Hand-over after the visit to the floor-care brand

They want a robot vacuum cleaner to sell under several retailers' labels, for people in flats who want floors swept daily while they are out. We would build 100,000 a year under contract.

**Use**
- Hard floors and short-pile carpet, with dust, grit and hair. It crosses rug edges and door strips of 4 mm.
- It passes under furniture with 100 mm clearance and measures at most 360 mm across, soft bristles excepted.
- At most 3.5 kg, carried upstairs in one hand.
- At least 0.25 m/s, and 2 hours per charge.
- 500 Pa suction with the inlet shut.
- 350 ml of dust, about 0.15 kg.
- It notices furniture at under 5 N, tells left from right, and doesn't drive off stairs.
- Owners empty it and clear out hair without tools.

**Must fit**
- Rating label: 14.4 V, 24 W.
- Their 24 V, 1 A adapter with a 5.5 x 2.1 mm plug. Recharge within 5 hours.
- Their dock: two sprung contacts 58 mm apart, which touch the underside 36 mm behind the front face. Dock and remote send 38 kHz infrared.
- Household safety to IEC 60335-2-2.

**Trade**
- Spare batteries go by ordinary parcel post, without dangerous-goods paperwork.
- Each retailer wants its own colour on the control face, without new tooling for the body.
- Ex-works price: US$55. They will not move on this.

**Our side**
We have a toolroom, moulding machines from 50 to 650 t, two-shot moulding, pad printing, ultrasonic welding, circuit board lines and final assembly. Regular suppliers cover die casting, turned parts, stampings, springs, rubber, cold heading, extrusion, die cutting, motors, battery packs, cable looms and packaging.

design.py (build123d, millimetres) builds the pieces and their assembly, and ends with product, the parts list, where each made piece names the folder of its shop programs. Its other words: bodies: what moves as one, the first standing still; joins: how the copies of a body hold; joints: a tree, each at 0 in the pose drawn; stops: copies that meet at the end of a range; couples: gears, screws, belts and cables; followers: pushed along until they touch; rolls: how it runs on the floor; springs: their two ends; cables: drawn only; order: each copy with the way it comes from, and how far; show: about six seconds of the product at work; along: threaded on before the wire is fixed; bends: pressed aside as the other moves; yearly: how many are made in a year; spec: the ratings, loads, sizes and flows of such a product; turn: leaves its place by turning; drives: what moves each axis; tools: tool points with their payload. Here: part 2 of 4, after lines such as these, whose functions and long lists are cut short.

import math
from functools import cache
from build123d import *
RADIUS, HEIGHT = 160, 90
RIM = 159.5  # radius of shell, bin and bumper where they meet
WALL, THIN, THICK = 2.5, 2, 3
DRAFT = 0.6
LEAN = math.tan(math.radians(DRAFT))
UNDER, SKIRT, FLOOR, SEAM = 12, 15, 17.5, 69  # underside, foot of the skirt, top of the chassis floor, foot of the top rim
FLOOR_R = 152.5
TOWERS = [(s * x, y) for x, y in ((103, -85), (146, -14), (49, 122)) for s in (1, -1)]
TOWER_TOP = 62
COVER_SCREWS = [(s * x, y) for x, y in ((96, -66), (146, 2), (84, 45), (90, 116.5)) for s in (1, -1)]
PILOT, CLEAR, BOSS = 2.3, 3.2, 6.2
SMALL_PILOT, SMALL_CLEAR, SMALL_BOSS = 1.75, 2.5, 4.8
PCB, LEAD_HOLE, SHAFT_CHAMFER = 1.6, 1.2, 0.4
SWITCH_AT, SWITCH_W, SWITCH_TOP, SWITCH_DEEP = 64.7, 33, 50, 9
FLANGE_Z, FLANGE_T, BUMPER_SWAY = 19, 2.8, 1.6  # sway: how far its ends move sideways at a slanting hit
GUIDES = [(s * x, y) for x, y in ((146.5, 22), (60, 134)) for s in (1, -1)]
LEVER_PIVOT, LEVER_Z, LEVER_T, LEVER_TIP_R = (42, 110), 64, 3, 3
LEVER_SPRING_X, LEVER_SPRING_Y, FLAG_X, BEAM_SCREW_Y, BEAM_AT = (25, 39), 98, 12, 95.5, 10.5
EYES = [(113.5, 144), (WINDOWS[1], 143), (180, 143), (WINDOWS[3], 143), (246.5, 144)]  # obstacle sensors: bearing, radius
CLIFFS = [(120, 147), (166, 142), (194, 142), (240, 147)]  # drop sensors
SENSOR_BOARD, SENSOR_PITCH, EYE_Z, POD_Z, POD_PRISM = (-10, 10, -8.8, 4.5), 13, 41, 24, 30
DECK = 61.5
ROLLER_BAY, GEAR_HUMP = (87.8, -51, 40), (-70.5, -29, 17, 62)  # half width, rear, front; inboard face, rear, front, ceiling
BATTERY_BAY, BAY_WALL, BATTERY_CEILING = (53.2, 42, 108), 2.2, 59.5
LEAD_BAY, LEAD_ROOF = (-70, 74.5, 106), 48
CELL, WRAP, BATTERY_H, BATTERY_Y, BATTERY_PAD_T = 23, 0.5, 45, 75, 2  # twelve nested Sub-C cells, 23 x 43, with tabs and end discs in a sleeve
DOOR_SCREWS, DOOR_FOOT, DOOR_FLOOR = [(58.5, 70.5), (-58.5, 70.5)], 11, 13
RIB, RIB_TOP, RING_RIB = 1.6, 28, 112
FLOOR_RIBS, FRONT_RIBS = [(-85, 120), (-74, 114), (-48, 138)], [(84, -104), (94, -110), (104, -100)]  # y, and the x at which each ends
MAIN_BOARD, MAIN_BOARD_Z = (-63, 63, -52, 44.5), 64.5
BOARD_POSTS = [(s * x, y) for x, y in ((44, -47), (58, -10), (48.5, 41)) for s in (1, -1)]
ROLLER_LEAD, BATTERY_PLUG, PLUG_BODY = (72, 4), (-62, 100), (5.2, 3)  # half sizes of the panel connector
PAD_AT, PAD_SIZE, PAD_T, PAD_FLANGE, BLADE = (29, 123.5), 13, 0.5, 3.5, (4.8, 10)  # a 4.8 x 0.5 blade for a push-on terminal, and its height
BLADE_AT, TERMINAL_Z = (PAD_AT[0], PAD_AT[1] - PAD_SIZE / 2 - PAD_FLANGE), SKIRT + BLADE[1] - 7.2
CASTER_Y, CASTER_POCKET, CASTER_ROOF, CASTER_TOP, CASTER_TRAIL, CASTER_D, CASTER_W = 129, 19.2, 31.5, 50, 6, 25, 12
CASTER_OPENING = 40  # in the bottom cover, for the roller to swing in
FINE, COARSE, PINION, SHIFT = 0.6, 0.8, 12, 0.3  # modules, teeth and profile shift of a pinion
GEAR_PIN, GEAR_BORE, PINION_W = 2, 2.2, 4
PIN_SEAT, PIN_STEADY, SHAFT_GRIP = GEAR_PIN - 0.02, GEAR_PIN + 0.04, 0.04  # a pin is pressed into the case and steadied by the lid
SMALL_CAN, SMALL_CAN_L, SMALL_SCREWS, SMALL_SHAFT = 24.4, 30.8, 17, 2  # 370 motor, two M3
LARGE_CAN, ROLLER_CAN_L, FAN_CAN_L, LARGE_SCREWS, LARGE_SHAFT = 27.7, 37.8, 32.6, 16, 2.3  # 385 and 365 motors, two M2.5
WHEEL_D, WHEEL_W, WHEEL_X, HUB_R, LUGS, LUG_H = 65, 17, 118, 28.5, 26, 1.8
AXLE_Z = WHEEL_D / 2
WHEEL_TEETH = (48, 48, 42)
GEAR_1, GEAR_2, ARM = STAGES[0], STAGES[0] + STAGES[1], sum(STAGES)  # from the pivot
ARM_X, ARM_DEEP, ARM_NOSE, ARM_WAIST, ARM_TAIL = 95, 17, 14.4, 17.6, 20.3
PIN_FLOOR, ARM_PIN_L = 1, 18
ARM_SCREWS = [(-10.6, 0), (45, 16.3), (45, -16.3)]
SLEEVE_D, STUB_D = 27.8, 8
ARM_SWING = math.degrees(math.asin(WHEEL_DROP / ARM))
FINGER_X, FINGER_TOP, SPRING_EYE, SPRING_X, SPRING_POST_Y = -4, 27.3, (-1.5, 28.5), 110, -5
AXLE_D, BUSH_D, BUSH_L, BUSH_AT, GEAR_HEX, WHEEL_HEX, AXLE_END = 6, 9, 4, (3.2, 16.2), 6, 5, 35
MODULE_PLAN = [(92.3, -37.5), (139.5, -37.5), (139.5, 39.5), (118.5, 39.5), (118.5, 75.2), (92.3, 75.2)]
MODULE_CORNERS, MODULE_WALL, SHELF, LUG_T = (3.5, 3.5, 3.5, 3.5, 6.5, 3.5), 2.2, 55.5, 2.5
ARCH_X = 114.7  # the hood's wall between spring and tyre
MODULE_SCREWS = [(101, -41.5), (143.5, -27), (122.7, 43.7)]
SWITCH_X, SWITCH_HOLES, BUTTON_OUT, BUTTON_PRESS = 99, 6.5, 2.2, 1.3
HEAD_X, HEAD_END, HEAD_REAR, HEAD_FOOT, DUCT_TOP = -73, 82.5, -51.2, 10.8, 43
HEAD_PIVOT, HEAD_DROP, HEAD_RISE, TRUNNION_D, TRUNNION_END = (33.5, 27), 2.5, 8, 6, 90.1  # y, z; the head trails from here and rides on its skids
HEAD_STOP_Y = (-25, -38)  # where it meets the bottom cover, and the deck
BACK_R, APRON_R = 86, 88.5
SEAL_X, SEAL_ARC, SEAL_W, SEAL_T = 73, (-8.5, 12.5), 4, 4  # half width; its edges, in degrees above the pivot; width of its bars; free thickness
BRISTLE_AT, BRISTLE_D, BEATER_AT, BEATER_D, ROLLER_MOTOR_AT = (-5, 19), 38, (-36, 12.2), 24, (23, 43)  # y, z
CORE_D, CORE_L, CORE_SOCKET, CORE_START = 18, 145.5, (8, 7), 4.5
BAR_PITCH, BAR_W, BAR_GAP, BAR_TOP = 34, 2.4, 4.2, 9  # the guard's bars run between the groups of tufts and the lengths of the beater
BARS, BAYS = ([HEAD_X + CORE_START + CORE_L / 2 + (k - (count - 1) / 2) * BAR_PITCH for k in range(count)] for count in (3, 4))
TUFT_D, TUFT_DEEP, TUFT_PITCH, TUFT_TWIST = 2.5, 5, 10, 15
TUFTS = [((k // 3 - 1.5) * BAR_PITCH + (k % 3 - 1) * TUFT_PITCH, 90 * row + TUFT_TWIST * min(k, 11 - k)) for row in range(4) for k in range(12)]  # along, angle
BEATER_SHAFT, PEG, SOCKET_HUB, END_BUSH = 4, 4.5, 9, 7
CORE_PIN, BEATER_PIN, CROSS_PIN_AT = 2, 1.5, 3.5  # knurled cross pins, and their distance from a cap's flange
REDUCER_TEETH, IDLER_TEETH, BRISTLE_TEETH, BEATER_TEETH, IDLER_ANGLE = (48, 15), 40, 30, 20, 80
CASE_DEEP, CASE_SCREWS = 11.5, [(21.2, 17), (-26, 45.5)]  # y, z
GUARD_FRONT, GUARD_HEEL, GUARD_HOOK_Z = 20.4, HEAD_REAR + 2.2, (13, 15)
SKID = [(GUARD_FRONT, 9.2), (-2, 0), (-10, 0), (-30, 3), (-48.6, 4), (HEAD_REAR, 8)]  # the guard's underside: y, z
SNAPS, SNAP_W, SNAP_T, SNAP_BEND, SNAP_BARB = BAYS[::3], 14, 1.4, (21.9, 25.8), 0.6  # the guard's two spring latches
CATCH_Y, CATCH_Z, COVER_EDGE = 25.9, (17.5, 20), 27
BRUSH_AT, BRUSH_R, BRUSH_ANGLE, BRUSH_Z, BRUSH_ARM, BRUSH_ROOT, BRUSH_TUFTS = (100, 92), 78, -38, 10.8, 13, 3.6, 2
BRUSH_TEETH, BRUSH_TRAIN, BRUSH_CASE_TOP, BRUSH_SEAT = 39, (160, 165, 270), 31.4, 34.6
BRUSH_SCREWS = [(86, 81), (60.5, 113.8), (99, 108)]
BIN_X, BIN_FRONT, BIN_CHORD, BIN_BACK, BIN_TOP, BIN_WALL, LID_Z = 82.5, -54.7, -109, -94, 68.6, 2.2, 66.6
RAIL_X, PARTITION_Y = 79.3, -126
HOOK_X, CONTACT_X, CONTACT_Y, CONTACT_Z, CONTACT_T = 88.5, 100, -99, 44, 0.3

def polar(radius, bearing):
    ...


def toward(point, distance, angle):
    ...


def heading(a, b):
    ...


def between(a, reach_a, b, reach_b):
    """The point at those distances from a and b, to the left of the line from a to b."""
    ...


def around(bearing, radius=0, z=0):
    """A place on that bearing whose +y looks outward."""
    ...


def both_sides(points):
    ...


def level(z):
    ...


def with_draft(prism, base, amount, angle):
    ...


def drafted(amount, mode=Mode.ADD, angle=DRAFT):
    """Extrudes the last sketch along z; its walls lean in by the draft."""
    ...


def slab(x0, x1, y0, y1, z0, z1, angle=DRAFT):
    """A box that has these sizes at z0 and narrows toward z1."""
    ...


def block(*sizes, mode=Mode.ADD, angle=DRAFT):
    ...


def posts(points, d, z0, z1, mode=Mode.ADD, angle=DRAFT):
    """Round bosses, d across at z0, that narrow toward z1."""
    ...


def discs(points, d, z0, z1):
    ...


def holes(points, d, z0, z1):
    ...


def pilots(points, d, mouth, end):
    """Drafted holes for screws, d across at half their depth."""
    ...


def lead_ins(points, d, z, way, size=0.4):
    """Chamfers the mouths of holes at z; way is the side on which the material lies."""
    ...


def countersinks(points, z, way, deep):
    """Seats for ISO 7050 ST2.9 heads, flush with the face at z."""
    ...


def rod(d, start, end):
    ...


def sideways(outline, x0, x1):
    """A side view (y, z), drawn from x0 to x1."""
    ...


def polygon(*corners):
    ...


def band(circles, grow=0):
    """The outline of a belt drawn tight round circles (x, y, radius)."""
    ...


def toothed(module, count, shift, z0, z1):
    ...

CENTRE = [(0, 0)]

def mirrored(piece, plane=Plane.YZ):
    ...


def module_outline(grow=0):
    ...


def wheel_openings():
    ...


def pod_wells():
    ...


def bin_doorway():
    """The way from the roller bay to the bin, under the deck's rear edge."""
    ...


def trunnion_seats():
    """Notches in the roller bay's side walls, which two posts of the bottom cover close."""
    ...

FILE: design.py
@cache
def make_chassis():
    bay_x, bay_rear, bay_front = ROLLER_BAY
    hump_x, hump_rear, hump_front, hump_ceiling = GEAR_HUMP
    well_x, well_rear, well_front = BATTERY_BAY
    caster, eyes, cliffs = [(0, CASTER_Y)], [polar(r, at) for at, r in EYES], [polar(r, at) for at, r in CLIFFS]
    pivots, beams, contacts = both_sides([LEVER_PIVOT]), both_sides([(FLAG_X, BEAM_SCREW_Y)]), both_sides([(CONTACT_X, CONTACT_Y)])
    with BuildPart() as chassis:
        with BuildSketch(level(SKIRT)):
            Circle(FLOOR_R)
            with Locations(around(SWITCH_AT, RIM - SWITCH_DEEP - 1.8)):
                Rectangle(SWITCH_W + 7.6, 20, align=(Align.CENTER, Align.MIN), mode=Mode.SUBTRACT)
            with Locations((0, BIN_CHORD + 0.8)):
                Rectangle(2 * RADIUS, 100, align=(Align.CENTER, Align.MAX), mode=Mode.SUBTRACT)
            with Locations((0, bay_rear)):
                Rectangle(2 * RAIL_X + 0.8, 100, align=(Align.CENTER, Align.MAX), mode=Mode.SUBTRACT)
            add(wheel_openings(), mode=Mode.SUBTRACT)
            with Locations(*pod_wells()):
                Circle(3.55, mode=Mode.SUBTRACT)
            with Locations(*both_sides([BLADE_AT])):
                Rectangle(BLADE[0] + 0.8, 1.8, mode=Mode.SUBTRACT)
            with Locations(BRUSH_AT):
                Circle(5.65, mode=Mode.SUBTRACT)
        extrude(amount=WALL)
        # the deck over rollers and battery, the caster's pocket and the walls of the bin bay
        block(-bay_x - THICK, bay_x + THICK, bay_rear - WALL, bay_front + THICK, FLOOR, DECK)
        block(-bay_x - THICK, hump_x + THICK, hump_rear - THICK, hump_front + THICK, FLOOR, hump_ceiling + WALL)
        block(-well_x - BAY_WALL, well_x + BAY_WALL, bay_front, well_front + BAY_WALL, FLOOR, DECK)
        block(LEAD_BAY[0] - BAY_WALL, 0, LEAD_BAY[1] - BAY_WALL, LEAD_BAY[2] + BAY_WALL, FLOOR, LEAD_ROOF + WALL)
        posts(pivots, 12, FLOOR, DECK)
        posts(caster, 2 * (CASTER_POCKET + THIN), FLOOR, CASTER_ROOF + WALL)
        posts(caster, 9, CASTER_ROOF, CASTER_TOP)
        for side in (1, -1):
            block(side * (bay_x + 2), side * (TRUNNION_END + 1.9), HEAD_PIVOT[0] - 5.5, HEAD_PIVOT[0] + 5.5, FLOOR, HEAD_PIVOT[1] + 5.5)
            block(side * (BIN_X + 0.5), side * (BIN_X + 3.5), BIN_CHORD - 0.4, bay_rear - 1, SKIRT, DECK)
            for y, end in FLOOR_RIBS:
                block(side * (BIN_X + 2), side * end, y - RIB / 2, y + RIB / 2, FLOOR, RIB_TOP)
        for y, end in FRONT_RIBS:
            block(LEAD_BAY[0] - 1, end, y - RIB / 2, y + RIB / 2, FLOOR, RIB_TOP)
        block(-bay_x, bay_x, bay_rear, bay_front, SKIRT, DECK - WALL, mode=Mode.SUBTRACT)
        block(-bay_x, hump_x, hump_rear, hump_front, SKIRT, hump_ceiling, mode=Mode.SUBTRACT)  # room for the gear case to rise
        add([bin_doorway(), trunnion_seats()], mode=Mode.SUBTRACT)
        block(-well_x, well_x, well_rear, well_front, SKIRT, BATTERY_CEILING, mode=Mode.SUBTRACT)
        block(LEAD_BAY[0], 0, *LEAD_BAY[1:], SKIRT, LEAD_ROOF, mode=Mode.SUBTRACT)
        posts(pivots, 8, SKIRT, BATTERY_CEILING, Mode.SUBTRACT)
        holes([ROLLER_LEAD], 10, DECK - WALL, DECK)
        with Locations(BATTERY_PLUG):
            block(-PLUG_BODY[0] - 0.1, PLUG_BODY[0] + 0.1, -PLUG_BODY[1] - 0.1, PLUG_BODY[1] + 0.1, LEAD_ROOF, LEAD_ROOF + WALL, mode=Mode.SUBTRACT, angle=0)
        # towers for the top shell
        posts(TOWERS, 11.2, FLOOR, TOWER_TOP + 1.2)
        posts(TOWERS, 7.6, SKIRT, TOWER_TOP - WALL, Mode.SUBTRACT)
        posts(TOWERS, BOSS + 0.9, TOWER_TOP + 1.2, TOWER_TOP, Mode.SUBTRACT, 10)
        holes(TOWERS, CLEAR, SKIRT, TOWER_TOP)
        # slotted posts for the switch plate
        with Locations(around(SWITCH_AT)):
            for side in (1, -1):
                back = RIM - SWITCH_DEEP - 1.7
                block(side * (SWITCH_W / 2 + 0.5), side * (SWITCH_W / 2 + 6), back - 2.2, back, SKIRT, SWITCH_TOP - 8)
                block(side * (SWITCH_W / 2 + 3.8), side * (SWITCH_W / 2 + 6), back - 2.2, back + 4, SKIRT, SWITCH_TOP - 8)
                block(side * (SWITCH_W / 2 + 0.5), side * (SWITCH_W / 2 + 6), back + 1.8, back + 4, SKIRT, SWITCH_TOP - 8)
                block(side * (SWITCH_W / 2 + 2), side * (SWITCH_W / 2 + 4), back - 12, back - 1, FLOOR, SWITCH_TOP - 14)  # takes the push on rocker and plug
        # sensor posts, those of the obstacle sensors each with a blade that clocks the board and parts emitter from receiver
        posts(eyes, 6.6, FLOOR, EYE_Z)
        with Locations(*(around(*at) for at in EYES)):
            block(-1, 1, 2, 7, FLOOR, EYE_Z)
            block(-0.7, 0.7, 3.3, 6.7, EYE_Z, EYE_Z + 6)
        pilots(eyes, SMALL_PILOT, EYE_Z, EYE_Z - 7)
        posts(eyes[:2] + eyes[3:], 3.4, SKIRT, EYE_Z - 9, Mode.SUBTRACT)
        posts(cliffs, SMALL_BOSS, FLOOR, POD_Z - THIN)
        pilots(cliffs, SMALL_PILOT, POD_Z - THIN, SKIRT)
        posts(caster, 2 * CASTER_POCKET, SKIRT, CASTER_ROOF, Mode.SUBTRACT)
        pilots(caster, 4.3, CASTER_ROOF, CASTER_TOP)
        lead_ins(caster, 4.5, CASTER_ROOF, 1)
        lead_ins(caster, 4.1, CASTER_TOP, -1, 0.2)  # lets the stem's O-ring into the bore when the caster is pulled out
        # bumper guides, lever pivots, spring seats and light barriers
        discs(GUIDES, 8.4, FLOOR, FLANGE_Z - 0.1)
        discs(GUIDES, BOSS, FLANGE_Z - 0.1, FLANGE_Z + FLANGE_T + 0.2)
        discs(pivots, 8.4, DECK, LEVER_Z - LEVER_T / 2 - 0.1)
        discs(pivots, BOSS, DECK, LEVER_Z + LEVER_T / 2 + 0.2)
        for side in (1, -1):
            with Locations(Pos(side * LEVER_SPRING_X[0], LEVER_SPRING_Y) * Rot(0, 0, -90 * side)):
                block(-4, 4, -1.8, 0, DECK, LEVER_Z + 3)
                for cheek in (1, -1):
                    block(cheek * 2.45, cheek * 4, -1.8, 8, DECK, LEVER_Z + 3)
        posts(beams, SMALL_BOSS, DECK, LEVER_Z + 1)
        pilots(beams, SMALL_PILOT, LEVER_Z + 1, BATTERY_CEILING)
        # screw bosses
        posts(BOARD_POSTS, BOSS, DECK, MAIN_BOARD_Z)
        posts(both_sides(MODULE_SCREWS), BOSS + 0.3, FLOOR, AXLE_Z - LUG_T)
        posts(COVER_SCREWS + DOOR_SCREWS, BOSS + 0.2, FLOOR, SKIRT + 9)
        posts(contacts, BOSS + 1.4, FLOOR, CONTACT_Z)
        with Locations(*contacts):  # a wall behind each leaf's foot keeps it from turning
            block(-1, 1, 2.5, 5.5, FLOOR, CONTACT_Z)
            block(-3.5, 3.5, 4.35, 6.4, FLOOR, CONTACT_Z + 1.2)
        posts(contacts, 4, SKIRT, CONTACT_Z - 8, Mode.SUBTRACT)
        pilots(GUIDES, PILOT, FLANGE_Z + FLANGE_T + 0.2, SKIRT)
        pilots(both_sides(MODULE_SCREWS), PILOT, AXLE_Z - LUG_T, SKIRT)
        pilots(COVER_SCREWS + DOOR_SCREWS, PILOT, SKIRT, SKIRT + 9)
        pilots(contacts, PILOT, CONTACT_Z, CONTACT_Z - 8)
        pilots(pivots, PILOT, LEVER_Z + LEVER_T / 2 + 0.2, BATTERY_CEILING)
        pilots(BOARD_POSTS, SMALL_PILOT, MAIN_BOARD_Z, DECK - WALL)
        countersinks(BRUSH_SCREWS[:2], SKIRT, 1, WALL)
    return chassis.part


def door_outline(grow):
    left, right, rear, front = LEAD_BAY[0] - 2 - grow, DOOR_SCREWS[0][0] + 4.5 + grow, BATTERY_BAY[1] - 0.9 - grow, BATTERY_BAY[2] + 1.2 + grow
    with BuildSketch() as outline:
        Polygon((left, rear), (right, rear), (right, front), (left, front), align=None)
        fillet(outline.vertices(), 4 + grow)
    return outline.sketch


def make_bottom_cover():
    with BuildPart() as cover:
        with BuildSketch(level(UNDER)):
            with BuildLine():
                rear = CenterArc((0, 0), RIM, 182, 176)
                front = CenterArc((0, 0), FLOOR_R, 5, 170)
                Line(rear @ 1, front @ 0)
                Line(front @ 1, rear @ 0)
            make_face()
            with Locations((0, BIN_CHORD + 0.4)):
                Rectangle(2 * RADIUS, 100, align=(Align.CENTER, Align.MAX), mode=Mode.SUBTRACT)
            with Locations((0, HEAD_REAR - THICK)):
                Rectangle(2 * RAIL_X + 0.8, 100, align=(Align.CENTER, Align.MAX), mode=Mode.SUBTRACT)
                Rectangle(2 * ROLLER_BAY[0], COVER_EDGE - HEAD_REAR + THICK, align=(Align.CENTER, Align.MIN), mode=Mode.SUBTRACT)
            with Locations((HEAD_END + 0.7, HEAD_STOP_Y[0] - 2)):  # the head hangs on this tab when the robot is lifted
                Rectangle(6, 13, align=(Align.MIN, Align.MIN))
            with Locations(*((x, COVER_EDGE) for x in SNAPS)):  # room for a fingertip at each latch of the guard
                RectangleRounded(SNAP_W + 6, 18, 5, mode=Mode.SUBTRACT)
            add(wheel_openings(), mode=Mode.SUBTRACT)
            add(door_outline(0.3), mode=Mode.SUBTRACT)
            with Locations((0, CASTER_Y)):
                Circle(CASTER_OPENING / 2, mode=Mode.SUBTRACT)
                Rectangle(16, CASTER_POCKET + 2, align=(Align.CENTER, Align.MAX), mode=Mode.SUBTRACT)
            with Locations(*TOWERS):  # for the driver, to the top shell's screws
                Circle(3.8, mode=Mode.SUBTRACT)
            with Locations(*pod_wells()):
                Circle(3.6, mode=Mode.SUBTRACT)
            with Locations(BRUSH_AT):
                Circle(BRUSH_ARM + 1.7, mode=Mode.SUBTRACT)
            with Locations(*both_sides([PAD_AT])):
                Rectangle(PAD_SIZE + 0.3, PAD_SIZE + 0.3, mode=Mode.SUBTRACT)
        extrude(amount=SKIRT - UNDER)
        with Locations(*both_sides([PAD_AT])):
            half = PAD_SIZE / 2
            for reach, deep in ((PAD_FLANGE + 0.4, PAD_T), (0.7, 1.2)):  # room for the pad's brims and bends
                block(-half - 0.15, half + 0.15, -half - reach, half + reach, SKIRT, SKIRT - deep, mode=Mode.SUBTRACT, angle=0)
        for side in (1, -1):  # posts under the roller head's trunnions
            y, z = HEAD_PIVOT
            block(side * (ROLLER_BAY[0] + 0.1), side * (TRUNNION_END + 0.1), y - 3.1, y + 3.1, SKIRT, z - TRUNNION_D / 2 - 0.15)
        countersinks(COVER_SCREWS, UNDER, 1, SKIRT - UNDER)
    return cover.part


def make_battery_door():
    """A shallow pan, in which the pack stands."""
    with BuildPart() as door:
        with BuildSketch(level(SKIRT)):
            add(door_outline(0))
        drafted(DOOR_FOOT - SKIRT)
        chamfer(door.edges().group_by(Axis.Z)[0], 0.8)
        with BuildSketch(level(SKIRT)):
            add(door_outline(-1.5))
            with Locations(*DOOR_SCREWS):
                Circle(4.2, mode=Mode.SUBTRACT)
        drafted(DOOR_FLOOR - SKIRT, Mode.SUBTRACT)
        with Locations((0, BATTERY_Y, UNDER)):
            with GridLocations(0, 5, 1, 5):
                Box(30, 2, 2 * (SKIRT - UNDER), mode=Mode.SUBTRACT)  # vents for the cells
        holes(DOOR_SCREWS, 5.7, DOOR_FOOT, UNDER)
        countersinks(DOOR_SCREWS, UNDER, 1, SKIRT - UNDER)
    return door.part


def make_battery_pad():
    with BuildPart() as pad:
        with BuildSketch():
            RectangleRounded(70, 26, 3)
        extrude(amount=BATTERY_PAD_T)
    return pad.part


def bent_strip(path, thickness, radius, width):
    """Sheet whose middle follows path (x, z), with that inside radius at each corner."""
    with BuildPart() as strip:
        with BuildLine(Plane.XZ) as middle:
            FilletPolyline(*path, radius=radius + thickness / 2)
        with BuildSketch(Plane(middle.wire() @ 0, (0, 1, 0), middle.wire() % 0)):
            Rectangle(width, thickness)
        sweep()
    return strip.part


PAD_WEB, PAD_HIGH = (PAD_SIZE - PAD_T) / 2, SKIRT - UNDER + 1
PAD_END, PAD_SHOULDER, BLADE_HOLE = PAD_SIZE / 2 + PAD_FLANGE, PAD_SIZE / 2 + 1.8, 3.4  # where the strip narrows to its blade; from the tip to the detent hole
PAD_PATH = [(-PAD_END, 0), (-PAD_WEB, 0), (-PAD_WEB, -PAD_HIGH), (PAD_WEB, -PAD_HIGH), (PAD_WEB, 0), (PAD_END, 0), (PAD_END, BLADE[1])]


def make_dock_pad():
    """A hat section whose brims lie between bottom cover and chassis; one runs out into a blade that stands up through the chassis."""
    with BuildPart() as pad:
        add(bent_strip(PAD_PATH, PAD_T, PAD_T, PAD_SIZE))
        for side in (1, -1):
            block(PAD_SHOULDER, PAD_SIZE, side * BLADE[0] / 2, side * PAD_SIZE, -1, BLADE[1], mode=Mode.SUBTRACT, angle=0)
        add(rod(LEAD_HOLE, (PAD_END - 1, 0, BLADE[1] - BLADE_HOLE), (PAD_END + 1, 0, BLADE[1] - BLADE_HOLE)), mode=Mode.SUBTRACT)
    return pad.part


# ================================================================ caster
FORK_TOP, FORK_CHEEK = CASTER_ROOF - 0.2, CASTER_W / 2 + 0.3


def make_caster_fork():
    plate = CASTER_D + 1
    with BuildPart() as fork:
        discs(CENTRE, 2 * CASTER_POCKET - 2.4, plate, plate + WALL)
        posts(CENTRE, 9, plate + WALL, FORK_TOP)
        with BuildSketch(level(plate + WALL)):  # at a knock this ring meets the pocket's roof, and spares the stem
            Circle(CASTER_POCKET - 1.2)
            Circle(CASTER_POCKET - 3, mode=Mode.SUBTRACT)
        drafted(FORK_TOP - plate - WALL - 0.8, angle=2)
        with BuildSketch(Plane.YZ):
            add(band([(-CASTER_TRAIL, CASTER_D / 2, 4.5), (-CASTER_TRAIL - 3.5, plate, 2), (5.5, plate, 2)]))
        cheeks = extrude(amount=12, both=True, mode=Mode.PRIVATE)
        for side in (1, -1):
            add(cheeks & slab(side * (FORK_CHEEK - 0.1), side * (FORK_CHEEK + WALL + 0.2), -12, 12, plate + 1, 0))
            add(rod(2.96, (0, -CASTER_TRAIL, CASTER_D / 2), (side * 12, -CASTER_TRAIL, CASTER_D / 2)), mode=Mode.SUBTRACT)
        posts(CENTRE, 3.92, plate, FORK_TOP, Mode.SUBTRACT, 0)
        holes(CENTRE, 6.4, plate, plate + 1.2)
    return fork.part


def make_caster_roller():
    with BuildPart() as roller:
        with BuildSketch(Plane.XZ):
            with BuildLine():
                tread = ThreePointArc((CASTER_D / 2 - 1.5, -CASTER_W / 2), (CASTER_D / 2, 0), (CASTER_D / 2 - 1.5, CASTER_W / 2))
                Polyline(tread @ 1, (1.6, CASTER_W / 2), (1.6, -CASTER_W / 2), tread @ 0)
            make_face()
        revolve(axis=Axis.Z)
        for side in (1, -1):
            with BuildSketch(level(side * CASTER_W / 2)):
                Circle(CASTER_D / 2 - 3.2)
                Circle(3.4, mode=Mode.SUBTRACT)
            drafted(side * (1 - CASTER_W / 2), Mode.SUBTRACT, 2)
    return roller.part


STEM_FOOT, STEM_D, STEM_HEAD = CASTER_D + 1.2, 4, (6, 1)
STEM_RING, RING_GROOVE = (3, 1), (2.7, 1.3)  # the O-ring's inside and thickness; its groove leaves it room to be squeezed through the bore
STEM_GROOVE, STEM_L = CASTER_TOP + 0.2 - STEM_FOOT, CASTER_TOP + 2.2 - STEM_FOOT


def make_caster_stem():
    with BuildPart() as stem:
        discs(CENTRE, STEM_HEAD[0], 0, STEM_HEAD[1])
        discs(CENTRE, STEM_D, 0, STEM_L)
        chamfer(stem.edges().sort_by(Axis.Z)[-1], SHAFT_CHAMFER)
        with BuildSketch(level(STEM_GROOVE)):
            Circle(STEM_D)
            Circle(RING_GROOVE[0] / 2, mode=Mode.SUBTRACT)
        extrude(amount=RING_GROOVE[1], mode=Mode.SUBTRACT)
    return stem.part


# An arm's own frame: the origin on the pivot at the motor's face, x toward the axle, z outboard.
def make_pinion(shaft=SMALL_SHAFT):
    with BuildPart() as pinion:
        toothed(FINE, PINION, SHIFT, 0, PINION_W)
        holes(CENTRE, shaft - SHAFT_GRIP, 0, PINION_W)
        lead_ins(CENTRE, shaft - SHAFT_GRIP, 0, 1, 0.3)
    return pinion.part


def cluster(wheel_teeth, wheel_w, module, pinion_teeth, pinion_w, shift=SHIFT):
    """A wheel on z = 0 with a pinion on top of it."""
    with BuildPart() as gear:
        toothed(FINE, wheel_teeth, -SHIFT, 0, wheel_w)
        with BuildSketch():
            Circle(FINE * wheel_teeth / 2 - 2.8)
            Circle(3.2, mode=Mode.SUBTRACT)
        extrude(amount=wheel_w - 1.8, mode=Mode.SUBTRACT)
        toothed(module, pinion_teeth, shift, wheel_w, wheel_w + pinion_w)
        holes(CENTRE, GEAR_BORE, 0, wheel_w + pinion_w)
        lead_ins(CENTRE, GEAR_BORE, 0, 1, 0.3)
    return gear.part


FIRST_Z, SECOND_Z, AXLE_GEAR_Z = (3, 6, 10.4), (6.6, 10.2, 16), (10.8, 15.6)  # foot, top of the wheel, top of the pinion


def make_first_gear():
    return cluster(WHEEL_TEETH[0], FIRST_Z[1] - FIRST_Z[0], FINE, PINION, FIRST_Z[2] - FIRST_Z[1])


def make_second_gear():
    return cluster(WHEEL_TEETH[1], SECOND_Z[1] - SECOND_Z[0], COARSE, PINION, SECOND_Z[2] - SECOND_Z[1])


COLLAR = (BUSH_AT[0] + BUSH_L + 0.15, BUSH_AT[1] - 0.15)


def hex_hole(flats, mouth, end):
    """A drafted socket that is snug at its end."""
    wide = flats + 2 * abs(end - mouth) * LEAN
    prism = Solid.extrude(Face(Wire.make_polygon([(*toward((0, 0), wide / math.sqrt(3), 60 * k), mouth) for k in range(6)])), (0, 0, end - mouth))
    add(with_draft(prism, mouth, end - mouth, DRAFT), mode=Mode.SUBTRACT)


def make_axle_gear():
    with BuildPart() as gear:
        toothed(COARSE, WHEEL_TEETH[2], -SHIFT, *AXLE_GEAR_Z)
        for face, way in zip(AXLE_GEAR_Z, (1, -1)):
            with BuildSketch(level(face)):
                Circle(COARSE * WHEEL_TEETH[2] / 2 - 3.4)
            extrude(amount=way * 1.3, mode=Mode.SUBTRACT)
        posts(CENTRE, 10.5, AXLE_GEAR_Z[0] + 2, COLLAR[0])
        discs(CENTRE, 10.5, AXLE_GEAR_Z[0] + 2, COLLAR[1])
        hex_hole(GEAR_HEX, *COLLAR[::-1])
    return gear.part


AXLE_START, AXLE_STEP, AXLE_JOURNAL, AXLE_THREAD = BUSH_AT[0] - 0.5, WHEEL_X - ARM_X, AXLE_D - 0.06, 7
BUSH_SEAT, BUSH_LIP = BUSH_D - 0.06, AXLE_D + 0.8


def make_axle():
    with BuildPart() as axle:
        discs(CENTRE, AXLE_JOURNAL, AXLE_START, AXLE_STEP)
        chamfer(axle.edges().sort_by(Axis.Z)[0], SHAFT_CHAMFER)
        for flats, (z0, z1) in ((GEAR_HEX, COLLAR), (WHEEL_HEX, (AXLE_STEP, AXLE_END))):
            with BuildSketch(level(z0)):
                RegularPolygon(flats / 2, 6, major_radius=False)
            extrude(amount=z1 - z0)
        holes(CENTRE, 3, AXLE_END - AXLE_THREAD, AXLE_END)  # M3
        holes(CENTRE, 2.5, AXLE_END - AXLE_THREAD - 2, AXLE_END)
    return axle.part


def arm_outline(grow=0):
    return band([(0, 0, ARM_NOSE), (GEAR_1, 0, ARM_WAIST), (ARM, 0, ARM_TAIL)], grow)


@cache
def make_left_arm():
    """Motor seat and gear case in one. Its finger is the drop stop, works the drop switch and takes the spring."""
    with BuildPart() as arm:
        with BuildSketch(level(ARM_DEEP)):
            add(arm_outline())
            with Locations((FINGER_X, 0)):
                Rectangle(3, FINGER_TOP, align=(Align.MAX, Align.MIN))
        drafted(-ARM_DEEP)
        with BuildSketch(level(ARM_DEEP)):
            add(band([(*SPRING_EYE, 3.2), (FINGER_X - 1.6, FINGER_TOP - 1.5, 1.2)]))
        extrude(amount=-3)
        holes([SPRING_EYE], 2.4, 0, ARM_DEEP)
        with BuildSketch(level(ARM_DEEP)):
            add(arm_outline(-THIN))
        drafted(THIN - ARM_DEEP, Mode.SUBTRACT)
        discs(CENTRE, SLEEVE_D, -3, 0)
        holes(CENTRE, SMALL_CAN + 0.3, -3, 0)
        holes(CENTRE, 6.3, 0, THIN)
        holes([(0, SMALL_SCREWS / 2), (0, -SMALL_SCREWS / 2)], 3.3, 0, THIN)
        posts(ARM_SCREWS, SMALL_BOSS + 0.2, THIN, ARM_DEEP)
        pilots(ARM_SCREWS, SMALL_PILOT, ARM_DEEP, ARM_DEEP / 2)
        pilots(ARM_SCREWS, SMALL_PILOT, 0, ARM_DEEP / 2 - 1.5)
        discs([(GEAR_1, 0)], 5.4, THIN, FIRST_Z[0] - 0.2)
        posts([(GEAR_2, 0)], 5.2, THIN, SECOND_Z[0] - 0.2)
        holes([(GEAR_1, 0), (GEAR_2, 0)], PIN_SEAT, PIN_FLOOR, ARM_DEEP)
        posts([(ARM, 0)], 12.6, THIN, BUSH_AT[0] + BUSH_L)
        holes([(ARM, 0)], BUSH_SEAT, BUSH_AT[0], ARM_DEEP)
        holes([(ARM, 0)], BUSH_LIP, THIN, ARM_DEEP)
        lead_ins([(ARM, 0)], BUSH_SEAT, BUSH_AT[0] + BUSH_L, -1)
    return arm.part


def make_right_arm():
    return mirrored(make_left_arm(), Plane.XZ)


def make_arm_lid():
    top = ARM_DEEP + THIN
    with BuildPart() as lid:
        with BuildSketch(level(ARM_DEEP)):
            add(arm_outline())
        extrude(amount=THIN)
        with BuildSketch(level(ARM_DEEP)):  # lip that locates the lid and keeps the grease in
            add(arm_outline(-THIN - 0.2))
            add(arm_outline(-THIN - 1.3), mode=Mode.SUBTRACT)
            with Locations(*ARM_SCREWS):
                Circle(3.2, mode=Mode.SUBTRACT)
        extrude(amount=-0.9)
        discs(CENTRE, 11, top, top + 2)
        discs(CENTRE, STUB_D, top + 2, top + 4.8)
        chamfer(lid.edges().sort_by(Axis.Z)[-1], 0.4)
        posts(CENTRE, 5, ARM_DEEP, top + 3, Mode.SUBTRACT)
        posts([(GEAR_1, 0)], 5.2, ARM_DEEP, FIRST_Z[2] + 0.2)
        discs([(GEAR_2, 0)], 5.4, SECOND_Z[2] + 0.2, ARM_DEEP)
        discs([(GEAR_1, 0), (GEAR_2, 0)], 5.4, top, top + 1.3)
        holes([(GEAR_1, 0), (GEAR_2, 0)], PIN_STEADY, 0, PIN_FLOOR + ARM_PIN_L + 0.2)
        discs([(ARM, 0)], 12.6, BUSH_AT[1], ARM_DEEP)
        posts([(ARM, 0)], 12.6, top, BUSH_AT[1] + BUSH_L + 1.4)
        holes([(ARM, 0)], BUSH_SEAT, 0, BUSH_AT[1] + BUSH_L)
        holes([(ARM, 0)], BUSH_LIP, 0, AXLE_STEP)
        lead_ins([(ARM, 0)], BUSH_SEAT, BUSH_AT[1], 1)
        holes(ARM_SCREWS, SMALL_CLEAR, ARM_DEEP, top)
    return lid.part


WHEEL_IN, WHEEL_OUT = WHEEL_X - ARM_X, WHEEL_X - ARM_X + WHEEL_W


def make_wheel():
    face = WHEEL_OUT - THIN
    with BuildPart() as wheel:
        posts(CENTRE, 2 * HUB_R + 0.2, WHEEL_OUT - 1.5, WHEEL_IN)
        discs(CENTRE, 2 * HUB_R + 2.4, WHEEL_OUT - 1.5, WHEEL_OUT)
        fillet(wheel.edges().sort_by(Axis.Z)[-1], 0.8)
        posts(CENTRE, 2 * (HUB_R - WALL), WHEEL_IN, face, Mode.SUBTRACT)
        posts(CENTRE, 10.6, face, AXLE_STEP)
        with PolarLocations(0, 6):
            block(4, HUB_R - 1, -0.8, 0.8, face, AXLE_STEP + 3)
        hex_hole(WHEEL_HEX, AXLE_STEP, AXLE_END + 0.1)
        holes(CENTRE, 3.3, AXLE_END, WHEEL_OUT)
        holes(CENTRE, 6.6, AXLE_END + 2.2, WHEEL_OUT)
    return wheel.part


def make_tyre():
    with BuildPart() as tyre:
        with BuildSketch(level(WHEEL_IN)):
            Circle(WHEEL_D / 2)
            with PolarLocations(WHEEL_D / 2, LUGS, start_angle=90 + 180 / LUGS):
                Trapezoid(4.6, 2 * LUG_H, 72, rotation=90, mode=Mode.SUBTRACT)
        extrude(amount=WHEEL_W - 1.5)
        posts(CENTRE, 2 * HUB_R + 0.3, WHEEL_OUT - 1.5, WHEEL_IN, Mode.SUBTRACT)
    return tyre.part

def module_lugs(z0, z1):
    """Three ears on the shells of a wheel module."""
    roots = [(0, 3.4), (-3.4, 0), (-3.2, -3.2)]
    for (x, y), (dx, dy) in zip(MODULE_SCREWS, roots):
        extrude(Pos(0, 0, z0) * band([(x, y, 3.6), (x + 1.6 * dx, y + 1.6 * dy, 3.7)]), amount=z1 - z0, dir=(0, 0, 1))
    holes(MODULE_SCREWS, CLEAR, z0, z1)


def pivot_bores():
    inboard, outboard = MODULE_PLAN[0][0], MODULE_PLAN[3][0]
    return [rod(SLEEVE_D + 0.3, (inboard - 1, ARM, AXLE_Z), (inboard + 4, ARM, AXLE_Z)), rod(STUB_D + 0.25, (outboard - 4, ARM, AXLE_Z), (outboard + 1, ARM, AXLE_Z))]


@cache
def make_right_cradle():
    """The lower shell of a wheel module."""
    with BuildPart() as cradle:
        with BuildSketch(level(AXLE_Z)):
            add(module_outline())
        drafted(FLOOR - AXLE_Z)
        module_lugs(AXLE_Z - LUG_T, AXLE_Z)
        with BuildSketch(level(AXLE_Z)):  # stepped seam
            add(module_outline(-1.2))
        extrude(amount=1.2)
        with BuildSketch(level(AXLE_Z + 1.2)):
            add(module_outline(-MODULE_WALL))
        drafted(FLOOR - AXLE_Z - 1.2, Mode.SUBTRACT)
        add(pivot_bores(), mode=Mode.SUBTRACT)
        for side_x, d in ((MODULE_PLAN[0][0] + 1.5, SLEEVE_D), (MODULE_PLAN[3][0] - 1.5, STUB_D)):
            block(side_x - 2, side_x + 2, ARM - d / 2 - 1, ARM + d / 2 + 1, AXLE_Z, AXLE_Z + 2, mode=Mode.SUBTRACT, angle=0)
    return cradle.part


def make_left_cradle():
    return mirrored(make_right_cradle())


def hood(inset):
    """An arch over the wheel and a shelf over the arm."""
    with BuildPart() as body:
        with BuildSketch(level(AXLE_Z)):
            add(module_outline(-inset))
        drafted(40)
        arch = rod(2 * (42 - inset), (ARM_X, 1, 27), (RADIUS, 1, 27))
        ahead = slab(0, RADIUS, MODULE_PLAN[2][1] - 10, RADIUS, 0, SHELF - inset, 0)
        inboard = slab(0, MODULE_PLAN[3][0] - inset, -RADIUS, RADIUS, 0, SHELF - inset)
        add(arch + ahead + inboard, mode=Mode.INTERSECT)
        block(0, ARCH_X + inset, -RADIUS, RADIUS, HEIGHT, SHELF - inset, mode=Mode.SUBTRACT)
    return body.part


def finger_y(height):
    """Where the arm's finger stands at that height above the ground when the wheel has dropped."""
    swing = math.radians(ARM_SWING)
    return ARM - FINGER_X / math.cos(swing) - (height - AXLE_Z) * math.tan(swing)


BUTTON_Z = SHELF + 2.9
DROP_SWITCH_Y = round(finger_y(BUTTON_Z + 0.6) - BUTTON_OUT + BUTTON_PRESS, 1)  # the switch's face
DROP_HOLES = [(SWITCH_X + side * SWITCH_HOLES / 2, DROP_SWITCH_Y - 5) for side in (1, -1)]
SPRING_Z = AXLE_Z + SPRING_EYE[1]
SPRING_POST_TOP = SPRING_Z + 3.7


@cache
def make_right_hood():
    """The upper shell of a wheel module."""
    with BuildPart() as cover:
        add(hood(0))
        module_lugs(AXLE_Z, AXLE_Z + LUG_T)
        add(hood(MODULE_WALL), mode=Mode.SUBTRACT)
        with BuildSketch(level(AXLE_Z)):
            add(module_outline(-1.05))
        extrude(amount=1.4, mode=Mode.SUBTRACT)
        add(pivot_bores(), mode=Mode.SUBTRACT)
        block(ARM_X - 0.3, ARM_X + ARM_DEEP + 0.5, finger_y(SHELF), ARM + 8.5, SHELF, SHELF - MODULE_WALL, mode=Mode.SUBTRACT, angle=0)
        block(ARM_X + 12, ARM_X + ARM_DEEP + THIN, -2, 2, SHELF - 1, AXLE_Z + ARM_TAIL, angle=0)  # the arm bears here
        posts([(SPRING_X, SPRING_POST_Y)], 5.4, SHELF, SPRING_POST_TOP)
        block(SPRING_X - 1, SPRING_X + 1, SPRING_POST_Y - 6, SPRING_POST_Y - 2, SHELF, SPRING_Z - 0.4)  # the spring's hook lies on this rib
        pilots([(SPRING_X, SPRING_POST_Y)], PILOT, SPRING_POST_TOP, SHELF + 1)
        discs(DROP_HOLES[:1], SMALL_BOSS, SHELF - 4.6, SHELF)
        holes(DROP_HOLES[:1], 1.6, SHELF - 4.6, SHELF)
        discs(DROP_HOLES[1:], 1.9, SHELF, SHELF + 3)
    return cover.part


def make_left_hood():
    return mirrored(make_right_hood())


# ================================================================ roller head
# The gear case's own frame: x rearward, y up, z to the left from the trough's end.
def in_case(point):
    return -point[0], point[1]


def before_rising(point, angle):
    """Where that point (y, z) of the risen head lies while the head is level."""
    return toward(HEAD_PIVOT, math.dist(HEAD_PIVOT, point), heading(HEAD_PIVOT, point) + angle)


BRISTLE, BEATER, ROLLER_MOTOR, TRUNNION = (in_case(at) for at in (BRISTLE_AT, BEATER_AT, ROLLER_MOTOR_AT, HEAD_PIVOT))
IDLER_1 = toward(BRISTLE, FINE * (BRISTLE_TEETH + IDLER_TEETH) / 2, IDLER_ANGLE)
IDLER_2 = between(IDLER_1, FINE * IDLER_TEETH, BEATER, FINE * (IDLER_TEETH + BEATER_TEETH) / 2)
REDUCER = between(IDLER_1, FINE * (IDLER_TEETH + REDUCER_TEETH[1]) / 2, ROLLER_MOTOR, FINE * (PINION + REDUCER_TEETH[0]) / 2)
CASE_BOSSES, CASE_PINS = [in_case(at) for at in CASE_SCREWS], [REDUCER, IDLER_1, IDLER_2]
TRAIN_Z, REDUCER_Z = (2.5, 6.3), (10.4, 7.2)
MOTOR_EARS = [toward(ROLLER_MOTOR, LARGE_SCREWS / 2, angle) for angle in (70, 250)]


def case_outline(grow=0):
    wheels = ((BRISTLE, BRISTLE_TEETH), (BEATER, BEATER_TEETH), (IDLER_1, IDLER_TEETH), (IDLER_2, IDLER_TEETH), (REDUCER, REDUCER_TEETH[0]))
    return band([*((*at, FINE * count / 2 + 3.2) for at, count in wheels), (*ROLLER_MOTOR, 14), *((*at, 4) for at in CASE_BOSSES)], grow)


def make_gear_case():
    with BuildPart() as case:
        with BuildSketch(level(CASE_DEEP)):
            add(case_outline())
        drafted(-CASE_DEEP)
        with BuildSketch(level(CASE_DEEP)):
            add(case_outline(-1.8))
        drafted(THIN - CASE_DEEP, Mode.SUBTRACT)
        posts(CASE_BOSSES, 6.4, THIN, CASE_DEEP)
        pilots(CASE_BOSSES, CLEAR + 0.1, CASE_DEEP, 0)
        discs(CASE_PINS, 5.4, THIN, TRAIN_Z[0] - 0.2)
        holes(CASE_PINS, PIN_SEAT, 0, CASE_DEEP)
        discs([BRISTLE, BEATER], SOCKET_HUB + 2.4, THIN, TRAIN_Z[0] - 0.2)
        holes([BRISTLE, BEATER], SOCKET_HUB + 0.2, 0, CASE_DEEP)
        holes([ROLLER_MOTOR], 10.1, 0, THIN)
        holes(MOTOR_EARS, 2.8, 0, THIN)
    return case.part


def make_gear_cover():
    top = CASE_DEEP + THIN
    with BuildPart() as cover:
        with BuildSketch(level(CASE_DEEP)):
            add(case_outline())
            add(band([(*TRUNNION, 4.5), (*REDUCER, 12)]))
        extrude(amount=THIN)
        posts([TRUNNION], TRUNNION_D + 0.05, top, TRUNNION_END + HEAD_X)
        chamfer(cover.edges().sort_by(Axis.Z)[-1], SHAFT_CHAMFER)
        posts([TRUNNION], 2.6, CASE_DEEP, top + 2, Mode.SUBTRACT)
        with BuildSketch(level(CASE_DEEP)):
            add(case_outline(-1.95))
            add(case_outline(-3.05), mode=Mode.SUBTRACT)
            with Locations(*CASE_BOSSES):
                Circle(4.2, mode=Mode.SUBTRACT)
        extrude(amount=-0.8)
        discs([REDUCER], 5.4, REDUCER_Z[0] + 0.2, CASE_DEEP)
        posts([IDLER_2], 5.4, CASE_DEEP, TRAIN_Z[1] + 0.2)
        posts([toward(IDLER_1, 3, heading(REDUCER, IDLER_1))], 2.4, CASE_DEEP, TRAIN_Z[1] + 0.2)
        holes(CASE_PINS, PIN_STEADY, 0, CASE_DEEP + 1.1)
        posts([BRISTLE, BEATER], 7.4, CASE_DEEP, TRAIN_Z[1] + 2.2)
        holes([BRISTLE, BEATER], 4.2, 0, CASE_DEEP + 0.9)
        countersinks(CASE_BOSSES, top, -1, THIN)
    return cover.part


def make_roller_pinion():
    return make_pinion(LARGE_SHAFT)


def make_reducer_gear():
    return cluster(REDUCER_TEETH[0], REDUCER_Z[0] - REDUCER_Z[1], FINE, REDUCER_TEETH[1], REDUCER_Z[1] - TRAIN_Z[0], 0)


def make_idler():
    with BuildPart() as gear:
        toothed(FINE, IDLER_TEETH, 0, *TRAIN_Z)
        with BuildSketch(level(TRAIN_Z[0])):
            Circle(FINE * IDLER_TEETH / 2 - 2.6)
            Circle(3, mode=Mode.SUBTRACT)
        extrude(amount=1.8, mode=Mode.SUBTRACT)
        holes(CENTRE, GEAR_BORE, *TRAIN_Z)
    return gear.part


def socket_gear(count):
    """Its hub runs in the gear case and takes a roller's square peg."""
    with BuildPart() as gear:
        toothed(FINE, count, 0, *TRAIN_Z)
        discs(CENTRE, SOCKET_HUB, -THIN, TRAIN_Z[0])
        discs(CENTRE, 6.4, TRAIN_Z[1], TRAIN_Z[1] + 2)
        discs(CENTRE, 4, TRAIN_Z[1], CASE_DEEP + 0.5)
        block(-PEG / 2 - 0.1, PEG / 2 + 0.1, -PEG / 2 - 0.1, PEG / 2 + 0.1, -THIN, TRAIN_Z[0] + 1.5, mode=Mode.SUBTRACT)
        holes(CENTRE, 1.8, 0, CASE_DEEP - 1)
    return gear.part


def make_bristle_gear():
    return socket_gear(BRISTLE_TEETH)


def make_beater_gear():
    return socket_gear(BEATER_TEETH)


def about_pivot(radius, angle):
    """The point (y, z) behind the head's pivot, that many degrees above it."""
    return toward(HEAD_PIVOT, radius, 180 - angle)


def pivot_cylinder(radius):
    return rod(2 * radius, (-RADIUS, *HEAD_PIVOT), (RADIUS, *HEAD_PIVOT))


SEAL_BAR = math.degrees(SEAL_W / BACK_R)
BACK_TOP = about_pivot(BACK_R, SEAL_ARC[1])[1] + 0.3


def trough_body(grow):
    """The roller chamber and the duct to the bin, grown by a wall's thickness for the outside."""
    (y, z), r = BRISTLE_AT, BRISTLE_D / 2 + 1.8 + grow
    with BuildPart() as body:
        with BuildSketch(Plane.YZ.offset(HEAD_X - 5)):
            with BuildLine():
                crown = CenterArc((y, z), r, 2, 84)
                Polyline(crown @ 1, (HEAD_REAR - 5, DUCT_TOP + grow), (HEAD_REAR - 5, HEAD_FOOT), (y + r + 0.3, HEAD_FOOT), crown @ 0)
            make_face()
        extrude(amount=HEAD_END - HEAD_X + 10)
        if grow:
            block(HEAD_X - 5, HEAD_END + 5, HEAD_REAR - 5, GUARD_HEEL + 0.6, DUCT_TOP, BACK_TOP)  # backs the seal's upper bar
            block(HEAD_X - 2, HEAD_END, HEAD_REAR - 10, 40, HEAD_FOOT, DECK, mode=Mode.INTERSECT)
            add(pivot_cylinder(BACK_R), mode=Mode.INTERSECT)
            split(bisect_by=Plane.YZ.offset(HEAD_X))
        else:
            block(HEAD_X + THIN, HEAD_END - THIN, HEAD_REAR + THIN, 40, HEAD_FOOT, DECK, mode=Mode.INTERSECT)
    return body.part


def duct_outlet():
    """The window in the trough's back, inside the seal. Its sill is low, to leave the bin's mouth open when the head has risen."""
    sill, top = (about_pivot(BACK_R, angle)[1] for angle in (SEAL_ARC[0] + SEAL_BAR, SEAL_ARC[1] - SEAL_BAR))
    with BuildPart() as outlet:
        with BuildSketch(Plane.XZ.offset(BACK_R - HEAD_PIVOT[0] + 1)):
            with Locations((0, (sill + top) / 2)):
                RectangleRounded(2 * (SEAL_X - SEAL_W), top - sill, 1)
        extrude(amount=-6, taper=1)
    return outlet.part


def trough_slots():
    """Open below: for the gear hubs on the left and the end bushes on the right."""
    with BuildPart() as slots:
        for y, z in (BRISTLE_AT, BEATER_AT):
            with BuildSketch(Plane.YZ.offset(HEAD_X - 1)):
                add(band([(y, z, SOCKET_HUB / 2 + 0.3), (y, 0, SOCKET_HUB / 2 + 0.6)]))
            extrude(amount=5)
            block(HEAD_END - 4, HEAD_END + 1, y - END_BUSH / 2 - 0.16, y + END_BUSH / 2 + 0.16, HEAD_FOOT, z + END_BUSH / 2)
    return slots.solids()


def hook_windows():
    return [slab(x - BAR_W / 2 - 0.3, x + BAR_W / 2 + 0.3, HEAD_REAR - 1, GUARD_HEEL, GUARD_HOOK_Z[0] - 0.1, GUARD_HOOK_Z[1] + 1, 0) for x in BARS]


def catch_loops():
    """Two loops on the front wall, whose bars the guard's latches hook over, before their feet are cut away."""
    root, half = BRISTLE_AT[0] + BRISTLE_D / 2 + 2.5, SNAP_W / 2 + 0.3
    return [slab(x - half - THIN, x + half + THIN, root, CATCH_Y + 2.3, HEAD_FOOT, CATCH_Z[1])
            - slab(x - half, x + half, 0, CATCH_Y, CATCH_Z[1], HEAD_FOOT) for x in SNAPS]


def finger_room():
    """Under the catches."""
    return sideways(polygon((GUARD_FRONT, HEAD_FOOT), (RADIUS, HEAD_FOOT), (RADIUS, CATCH_Z[0]), (CATCH_Y - 2, CATCH_Z[0])), HEAD_X + 15, HEAD_END - 10)


def trough_arm_blade():
    """The drafted sheet out of which the arm to the right trunnion is cut."""
    return slab(HEAD_END - THICK, HEAD_END, 0, ROLLER_BAY[2], HEAD_FOOT, DUCT_TOP)


HEAD_LUG, HEAD_RIB = before_rising((HEAD_STOP_Y[0], SKIRT), -HEAD_DROP), before_rising((HEAD_STOP_Y[1], DECK - WALL), HEAD_RISE)


def make_trough():
    with BuildPart() as trough:
        add(trough_body(THIN))
        (front_y, front_z), (rear_y, rear_z) = CASE_SCREWS
        block(HEAD_X - 0.5, HEAD_X + 11, front_y - 5, front_y + 3, HEAD_FOOT, front_z + 3)
        block(HEAD_X - 0.5, HEAD_X + 11, rear_y - 3, rear_y + 3, DUCT_TOP - 2, rear_z + 3)
        split(bisect_by=Plane.YZ.offset(HEAD_X))
        add([loop - finger_room() for loop in catch_loops()])
        arm = band([(*HEAD_PIVOT, 4.5), (GUARD_FRONT - 3.5, HEAD_FOOT + 1.2, 1), (8, HEAD_PIVOT[1] + 4, 4.5)])
        add(sideways(arm, 0, RADIUS) & trough_arm_blade())
        with Locations(Plane.YZ):
            posts([HEAD_PIVOT], TRUNNION_D + 0.1, HEAD_END - 1, TRUNNION_END)
            chamfer(trough.edges().sort_by(Axis.X)[-1], SHAFT_CHAMFER)
            posts([HEAD_PIVOT], 2.6, TRUNNION_END, HEAD_END, Mode.SUBTRACT)
        # a lug ends the head's drop, and a rib its rise
        block(HEAD_END - 1, ROLLER_BAY[0] - 0.8, HEAD_LUG[0], HEAD_LUG[0] + 9, HEAD_LUG[1], HEAD_LUG[1] + WALL, angle=0)
        add(sideways(polygon(HEAD_RIB, (HEAD_RIB[0] + 2.2, HEAD_RIB[1]), (HEAD_RIB[0] + 2.3, DUCT_TOP), (HEAD_RIB[0] - 0.1, DUCT_TOP)), -RADIUS, RADIUS)
            & slab(BARS[1] - 15, BARS[1] + 15, HEAD_REAR, 0, DUCT_TOP, DECK))
        add(trough_body(0), mode=Mode.SUBTRACT)
        add([duct_outlet(), *trough_slots(), *hook_windows()], mode=Mode.SUBTRACT)
        add([rod(PILOT, (HEAD_X, y, z), (HEAD_X + 9.3, y, z)) for y, z in CASE_SCREWS], mode=Mode.SUBTRACT)
    return trough.part


def make_duct_seal():
    """A frame of soft EPDM foam, 2 kPa at 30% squeeze, as it lies on the trough's back; the head's pivot is the x axis.

    It is cut from a laminate, with adhesive inside and a PE slip film outside, where it slides on the bin
    """
    arc = SEAL_ARC[1] - SEAL_ARC[0]
    with BuildPart() as seal:
        for half, start, mode in ((SEAL_X, 0, Mode.ADD), (SEAL_X - SEAL_W, SEAL_BAR, Mode.SUBTRACT)):
            with BuildSketch(Plane.XZ.rotated((start, 0, 0))):
                with Locations((0, -BACK_R - SEAL_T / 2)):
                    Rectangle(2 * half, SEAL_T)
            revolve(axis=Axis.X, revolution_arc=arc - 2 * start, mode=mode)
        fillet(seal.edges().filter_by(GeomType.LINE).filter_by(lambda edge: edge.length < 2 * SEAL_T), 1)
    return seal.part


def snap_outline():
    """A spring latch from the side: a fingertip pushes its free leg back, and the barb leaves the catch."""
    bend, face, hold = 1.3, CATCH_Y - 0.25, CATCH_Z[1] + 0.1
    with BuildSketch() as outline:
        with BuildLine():
            outer, inner = CenterArc(SNAP_BEND, bend + SNAP_T, 20, 160), CenterArc(SNAP_BEND, bend, 15, 165)
            Polyline(outer @ 1, (GUARD_FRONT - SNAP_T, HEAD_FOOT), (GUARD_FRONT, HEAD_FOOT), inner @ 1)
            Polyline(inner @ 0, (face - SNAP_T, hold), (face - SNAP_T + 0.1, UNDER + 0.3), (face - 0.1, UNDER + 0.3), (face, hold),
                     (CATCH_Y + SNAP_BARB, hold), (CATCH_Y + SNAP_BARB, hold + 0.5), outer @ 0)
        make_face()
    return outline.sketch


def guard_blade(x, width):
    """A drafted sheet out of which a bar, hook or latch of the guard is cut."""
    return slab(x - width / 2, x + width / 2, -RADIUS, RADIUS, 0, DUCT_TOP)


def make_roller_guard():
    """Two cheeks and three bars are the head's skids. Three hooks and two latches hold it, and it holds the rollers."""
    left, right, (beater_y, beater_z) = HEAD_X + 0.2, HEAD_END, BEATER_AT
    side_view = polygon(*SKID, (HEAD_REAR, HEAD_FOOT - 1), (GUARD_HEEL, HEAD_FOOT), (GUARD_FRONT, HEAD_FOOT))
    window = polygon((12.5, -1), (12.5, 8.3), (15.5, HEAD_FOOT), (GUARD_HEEL, HEAD_FOOT), (-48.5, 7.5), (-46.2, 4), (-46.2, -1))
    hook = polygon((GUARD_HEEL, 8), (GUARD_HEEL + 3, 8), (GUARD_HEEL + 2.4, GUARD_HOOK_Z[1]), *((HEAD_REAR + 0.4, z) for z in GUARD_HOOK_Z[::-1]), (GUARD_HEEL, GUARD_HOOK_Z[0]))
    with BuildPart() as guard:
        add(sideways(side_view, -RADIUS, RADIUS) & guard_blade((left + right) / 2, right - left))
        with BuildPart(mode=Mode.SUBTRACT):
            add(sideways(window, -RADIUS, RADIUS) & slab(left + THIN, right - THIN, -RADIUS, RADIUS, HEAD_FOOT, -1))
            for x in BARS:
                block(x - BAR_W / 2, x + BAR_W / 2, -RADIUS, RADIUS, 0, BAR_TOP, mode=Mode.SUBTRACT)
        add([sideways(hook, -RADIUS, RADIUS) & guard_blade(x, BAR_W) for x in BARS])
        add([sideways(snap_outline(), -RADIUS, RADIUS) & guard_blade(x, SNAP_W) for x in SNAPS])
        # seats for the beater's gear hub and end bush, and a tongue under the bristle roller's bush
        add(rod(SOCKET_HUB + 0.8, (HEAD_X, *BEATER_AT), (HEAD_X + 4, *BEATER_AT)), mode=Mode.SUBTRACT)
        block(right - 4, right + 1, beater_y - END_BUSH / 2 - 0.3, beater_y + END_BUSH / 2 + 0.3, HEAD_FOOT, beater_z - END_BUSH / 2, mode=Mode.SUBTRACT)
        block(right - THIN + 0.2, right - 0.2, BRISTLE_AT[0] - 3.1, BRISTLE_AT[0] + 3.1, HEAD_FOOT, BRISTLE_AT[1] - END_BUSH / 2)
    return guard.part


def cross_hole(d, z):
    add(rod(d, (-CORE_D, 0, z), (CORE_D, 0, z)), mode=Mode.SUBTRACT)


def make_brush_core():
    """A solid rod, with a blind hole for each tuft to be anchored in."""
    with BuildPart() as core:
        discs(CENTRE, CORE_D, -CORE_L / 2, CORE_L / 2)
        add([rod(TUFT_D, (*toward((0, 0), CORE_D / 2 - TUFT_DEEP, angle), z), (*toward((0, 0), CORE_D, angle), z)) for z, angle in TUFTS], mode=Mode.SUBTRACT)
        for side in (1, -1):
            holes(CENTRE, CORE_SOCKET[0], side * CORE_L / 2, side * (CORE_L / 2 - CORE_SOCKET[1]))
            cross_hole(CORE_PIN, side * (CORE_L / 2 - CROSS_PIN_AT))
    return core.part


def square_peg():
    """Tapered, so that a roller can be tilted out."""
    block(-PEG / 2, PEG / 2, -PEG / 2, PEG / 2, THIN, THIN + 2.5, angle=0)
    block(-PEG / 2, PEG / 2, -PEG / 2, PEG / 2, THIN + 2.5, THIN + 5, angle=8)
    holes(CENTRE, 1.8, 0, THIN + 3.8)


def core_plug():
    discs(CENTRE, CORE_D, 0, THIN)
    discs(CENTRE, CORE_SOCKET[0] + 0.1, -6, 0)
    posts(CENTRE, CORE_SOCKET[0] + 0.1, -6, -6.6, angle=30)
    posts(CENTRE, 4.2, -6.6, 0, Mode.SUBTRACT, 2)
    cross_hole(CORE_PIN - 0.04, -CROSS_PIN_AT)


def make_drive_cap():
    with BuildPart() as cap:
        core_plug()
        square_peg()
    return cap.part


def make_idle_cap():
    with BuildPart() as cap:
        core_plug()
        discs(CENTRE, BEATER_SHAFT, THIN, THIN + 5.3)
        chamfer(cap.edges().sort_by(Axis.Z)[-1], 0.4)
        holes(CENTRE, 1.5, 0, THIN + 4)
    return cap.part


def make_beater_cap():
    with BuildPart() as cap:
        discs(CENTRE, 14, 0, THIN)
        posts(CENTRE, 8.4, 0, -6.5)
        square_peg()
        holes(CENTRE, BEATER_SHAFT - 0.08, -6.5, 0)
        lead_ins(CENTRE, BEATER_SHAFT - 0.08, -6.5, 1)
        cross_hole(BEATER_PIN - 0.03, -CROSS_PIN_AT)
    return cap.part


BEATER_SHAFT_L = CORE_L + THIN + 5.3


def make_beater_shaft():
    with BuildPart() as shaft:
        discs(CENTRE, BEATER_SHAFT, -BEATER_SHAFT_L, 0)
        chamfer(shaft.edges().filter_by(GeomType.CIRCLE), SHAFT_CHAMFER)
        cross_hole(BEATER_PIN + 0.1, -CROSS_PIN_AT)
    return shaft.part


def make_beater():
    """One of four lengths with six rubber vanes, bonded to the shaft."""
    with BuildPart() as beater:
        with BuildSketch():
            Circle(5)
            with PolarLocations(0, 6):
                add(band([(3, 0, 1.3), (BEATER_D / 2 - 0.7, 0, 0.7)]))
            Circle(BEATER_SHAFT / 2 + 0.03, mode=Mode.SUBTRACT)
        extrude(amount=(BAR_PITCH - BAR_GAP) / 2, both=True)
    return beater.part


def make_end_bush():
    """Its floor takes the roller's end thrust, and keeps hair out."""
    with BuildPart() as bush:
        block(-4.5, 4.5, -4.5, 4.5, 0, 1, angle=0)
        block(-END_BUSH / 2, END_BUSH / 2, -END_BUSH / 2, END_BUSH / 2, 1, 6.5)
        pilots(CENTRE, BEATER_SHAFT + 0.25, 0, 5.3)
        lead_ins(CENTRE, BEATER_SHAFT + 0.3, 0, 1)
    return bush.part


# ================================================================ side brush but for the bristles
BRUSH_STAGE = FINE * (PINION + BRUSH_TEETH) / 2
BRUSH_LOW = toward(BRUSH_AT, BRUSH_STAGE, BRUSH_TRAIN[0])
BRUSH_HIGH = toward(BRUSH_LOW, BRUSH_STAGE, BRUSH_TRAIN[1])
BRUSH_MOTOR = toward(BRUSH_HIGH, BRUSH_STAGE, BRUSH_TRAIN[2])
BRUSH_EARS = [toward(BRUSH_MOTOR, SMALL_SCREWS / 2, angle) for angle in (0, 180)]
BRUSH_GEAR_W, BRUSH_PINION_W, BRUSH_GEAR_Z = 3, 3.8, (19.8, 23.2)  # feet of the two cluster gears
SPINDLE_D, SPINDLE_FOOT, BRUSH_TOP, TUFT_SEAT = 7, 12, 15.5, 6.5
HUB_FOOT, HUB_SEAT = BRUSH_Z - 2.9, SPINDLE_FOOT - THIN  # the hub's underside, and the sunk seat of its screw


def brush_outline(grow=0):
    return band([*((*at, 14.5) for at in (BRUSH_AT, BRUSH_LOW, BRUSH_HIGH)), (*BRUSH_MOTOR, 13.8), *((*at, 3.6) for at in BRUSH_SCREWS)], grow)


def make_brush_case():
    floor = FLOOR + THIN
    with BuildPart() as case:
        with BuildSketch(level(BRUSH_CASE_TOP)):
            add(brush_outline())
        drafted(FLOOR - BRUSH_CASE_TOP)
        with BuildSketch(level(BRUSH_CASE_TOP)):
            add(brush_outline(-1.7))
        drafted(floor - BRUSH_CASE_TOP, Mode.SUBTRACT)
        posts(BRUSH_SCREWS, 6, floor, BRUSH_CASE_TOP)
        for mouth in (FLOOR, BRUSH_CASE_TOP):
            posts(BRUSH_SCREWS, PILOT + 0.07, mouth, (FLOOR + BRUSH_CASE_TOP) / 2, Mode.SUBTRACT)
        for at, foot in zip((BRUSH_LOW, BRUSH_HIGH), BRUSH_GEAR_Z):
            posts([at], 5.2, floor - 0.5, foot - 0.15)
        holes([BRUSH_LOW, BRUSH_HIGH], PIN_SEAT, FLOOR, BRUSH_CASE_TOP)
        posts([BRUSH_AT], 11, FLOOR, BRUSH_TOP + 0.4)
        holes([BRUSH_AT], SPINDLE_D + 0.2, UNDER, floor)
        lead_ins([BRUSH_AT], SPINDLE_D + 0.2, floor, -1)
    return case.part
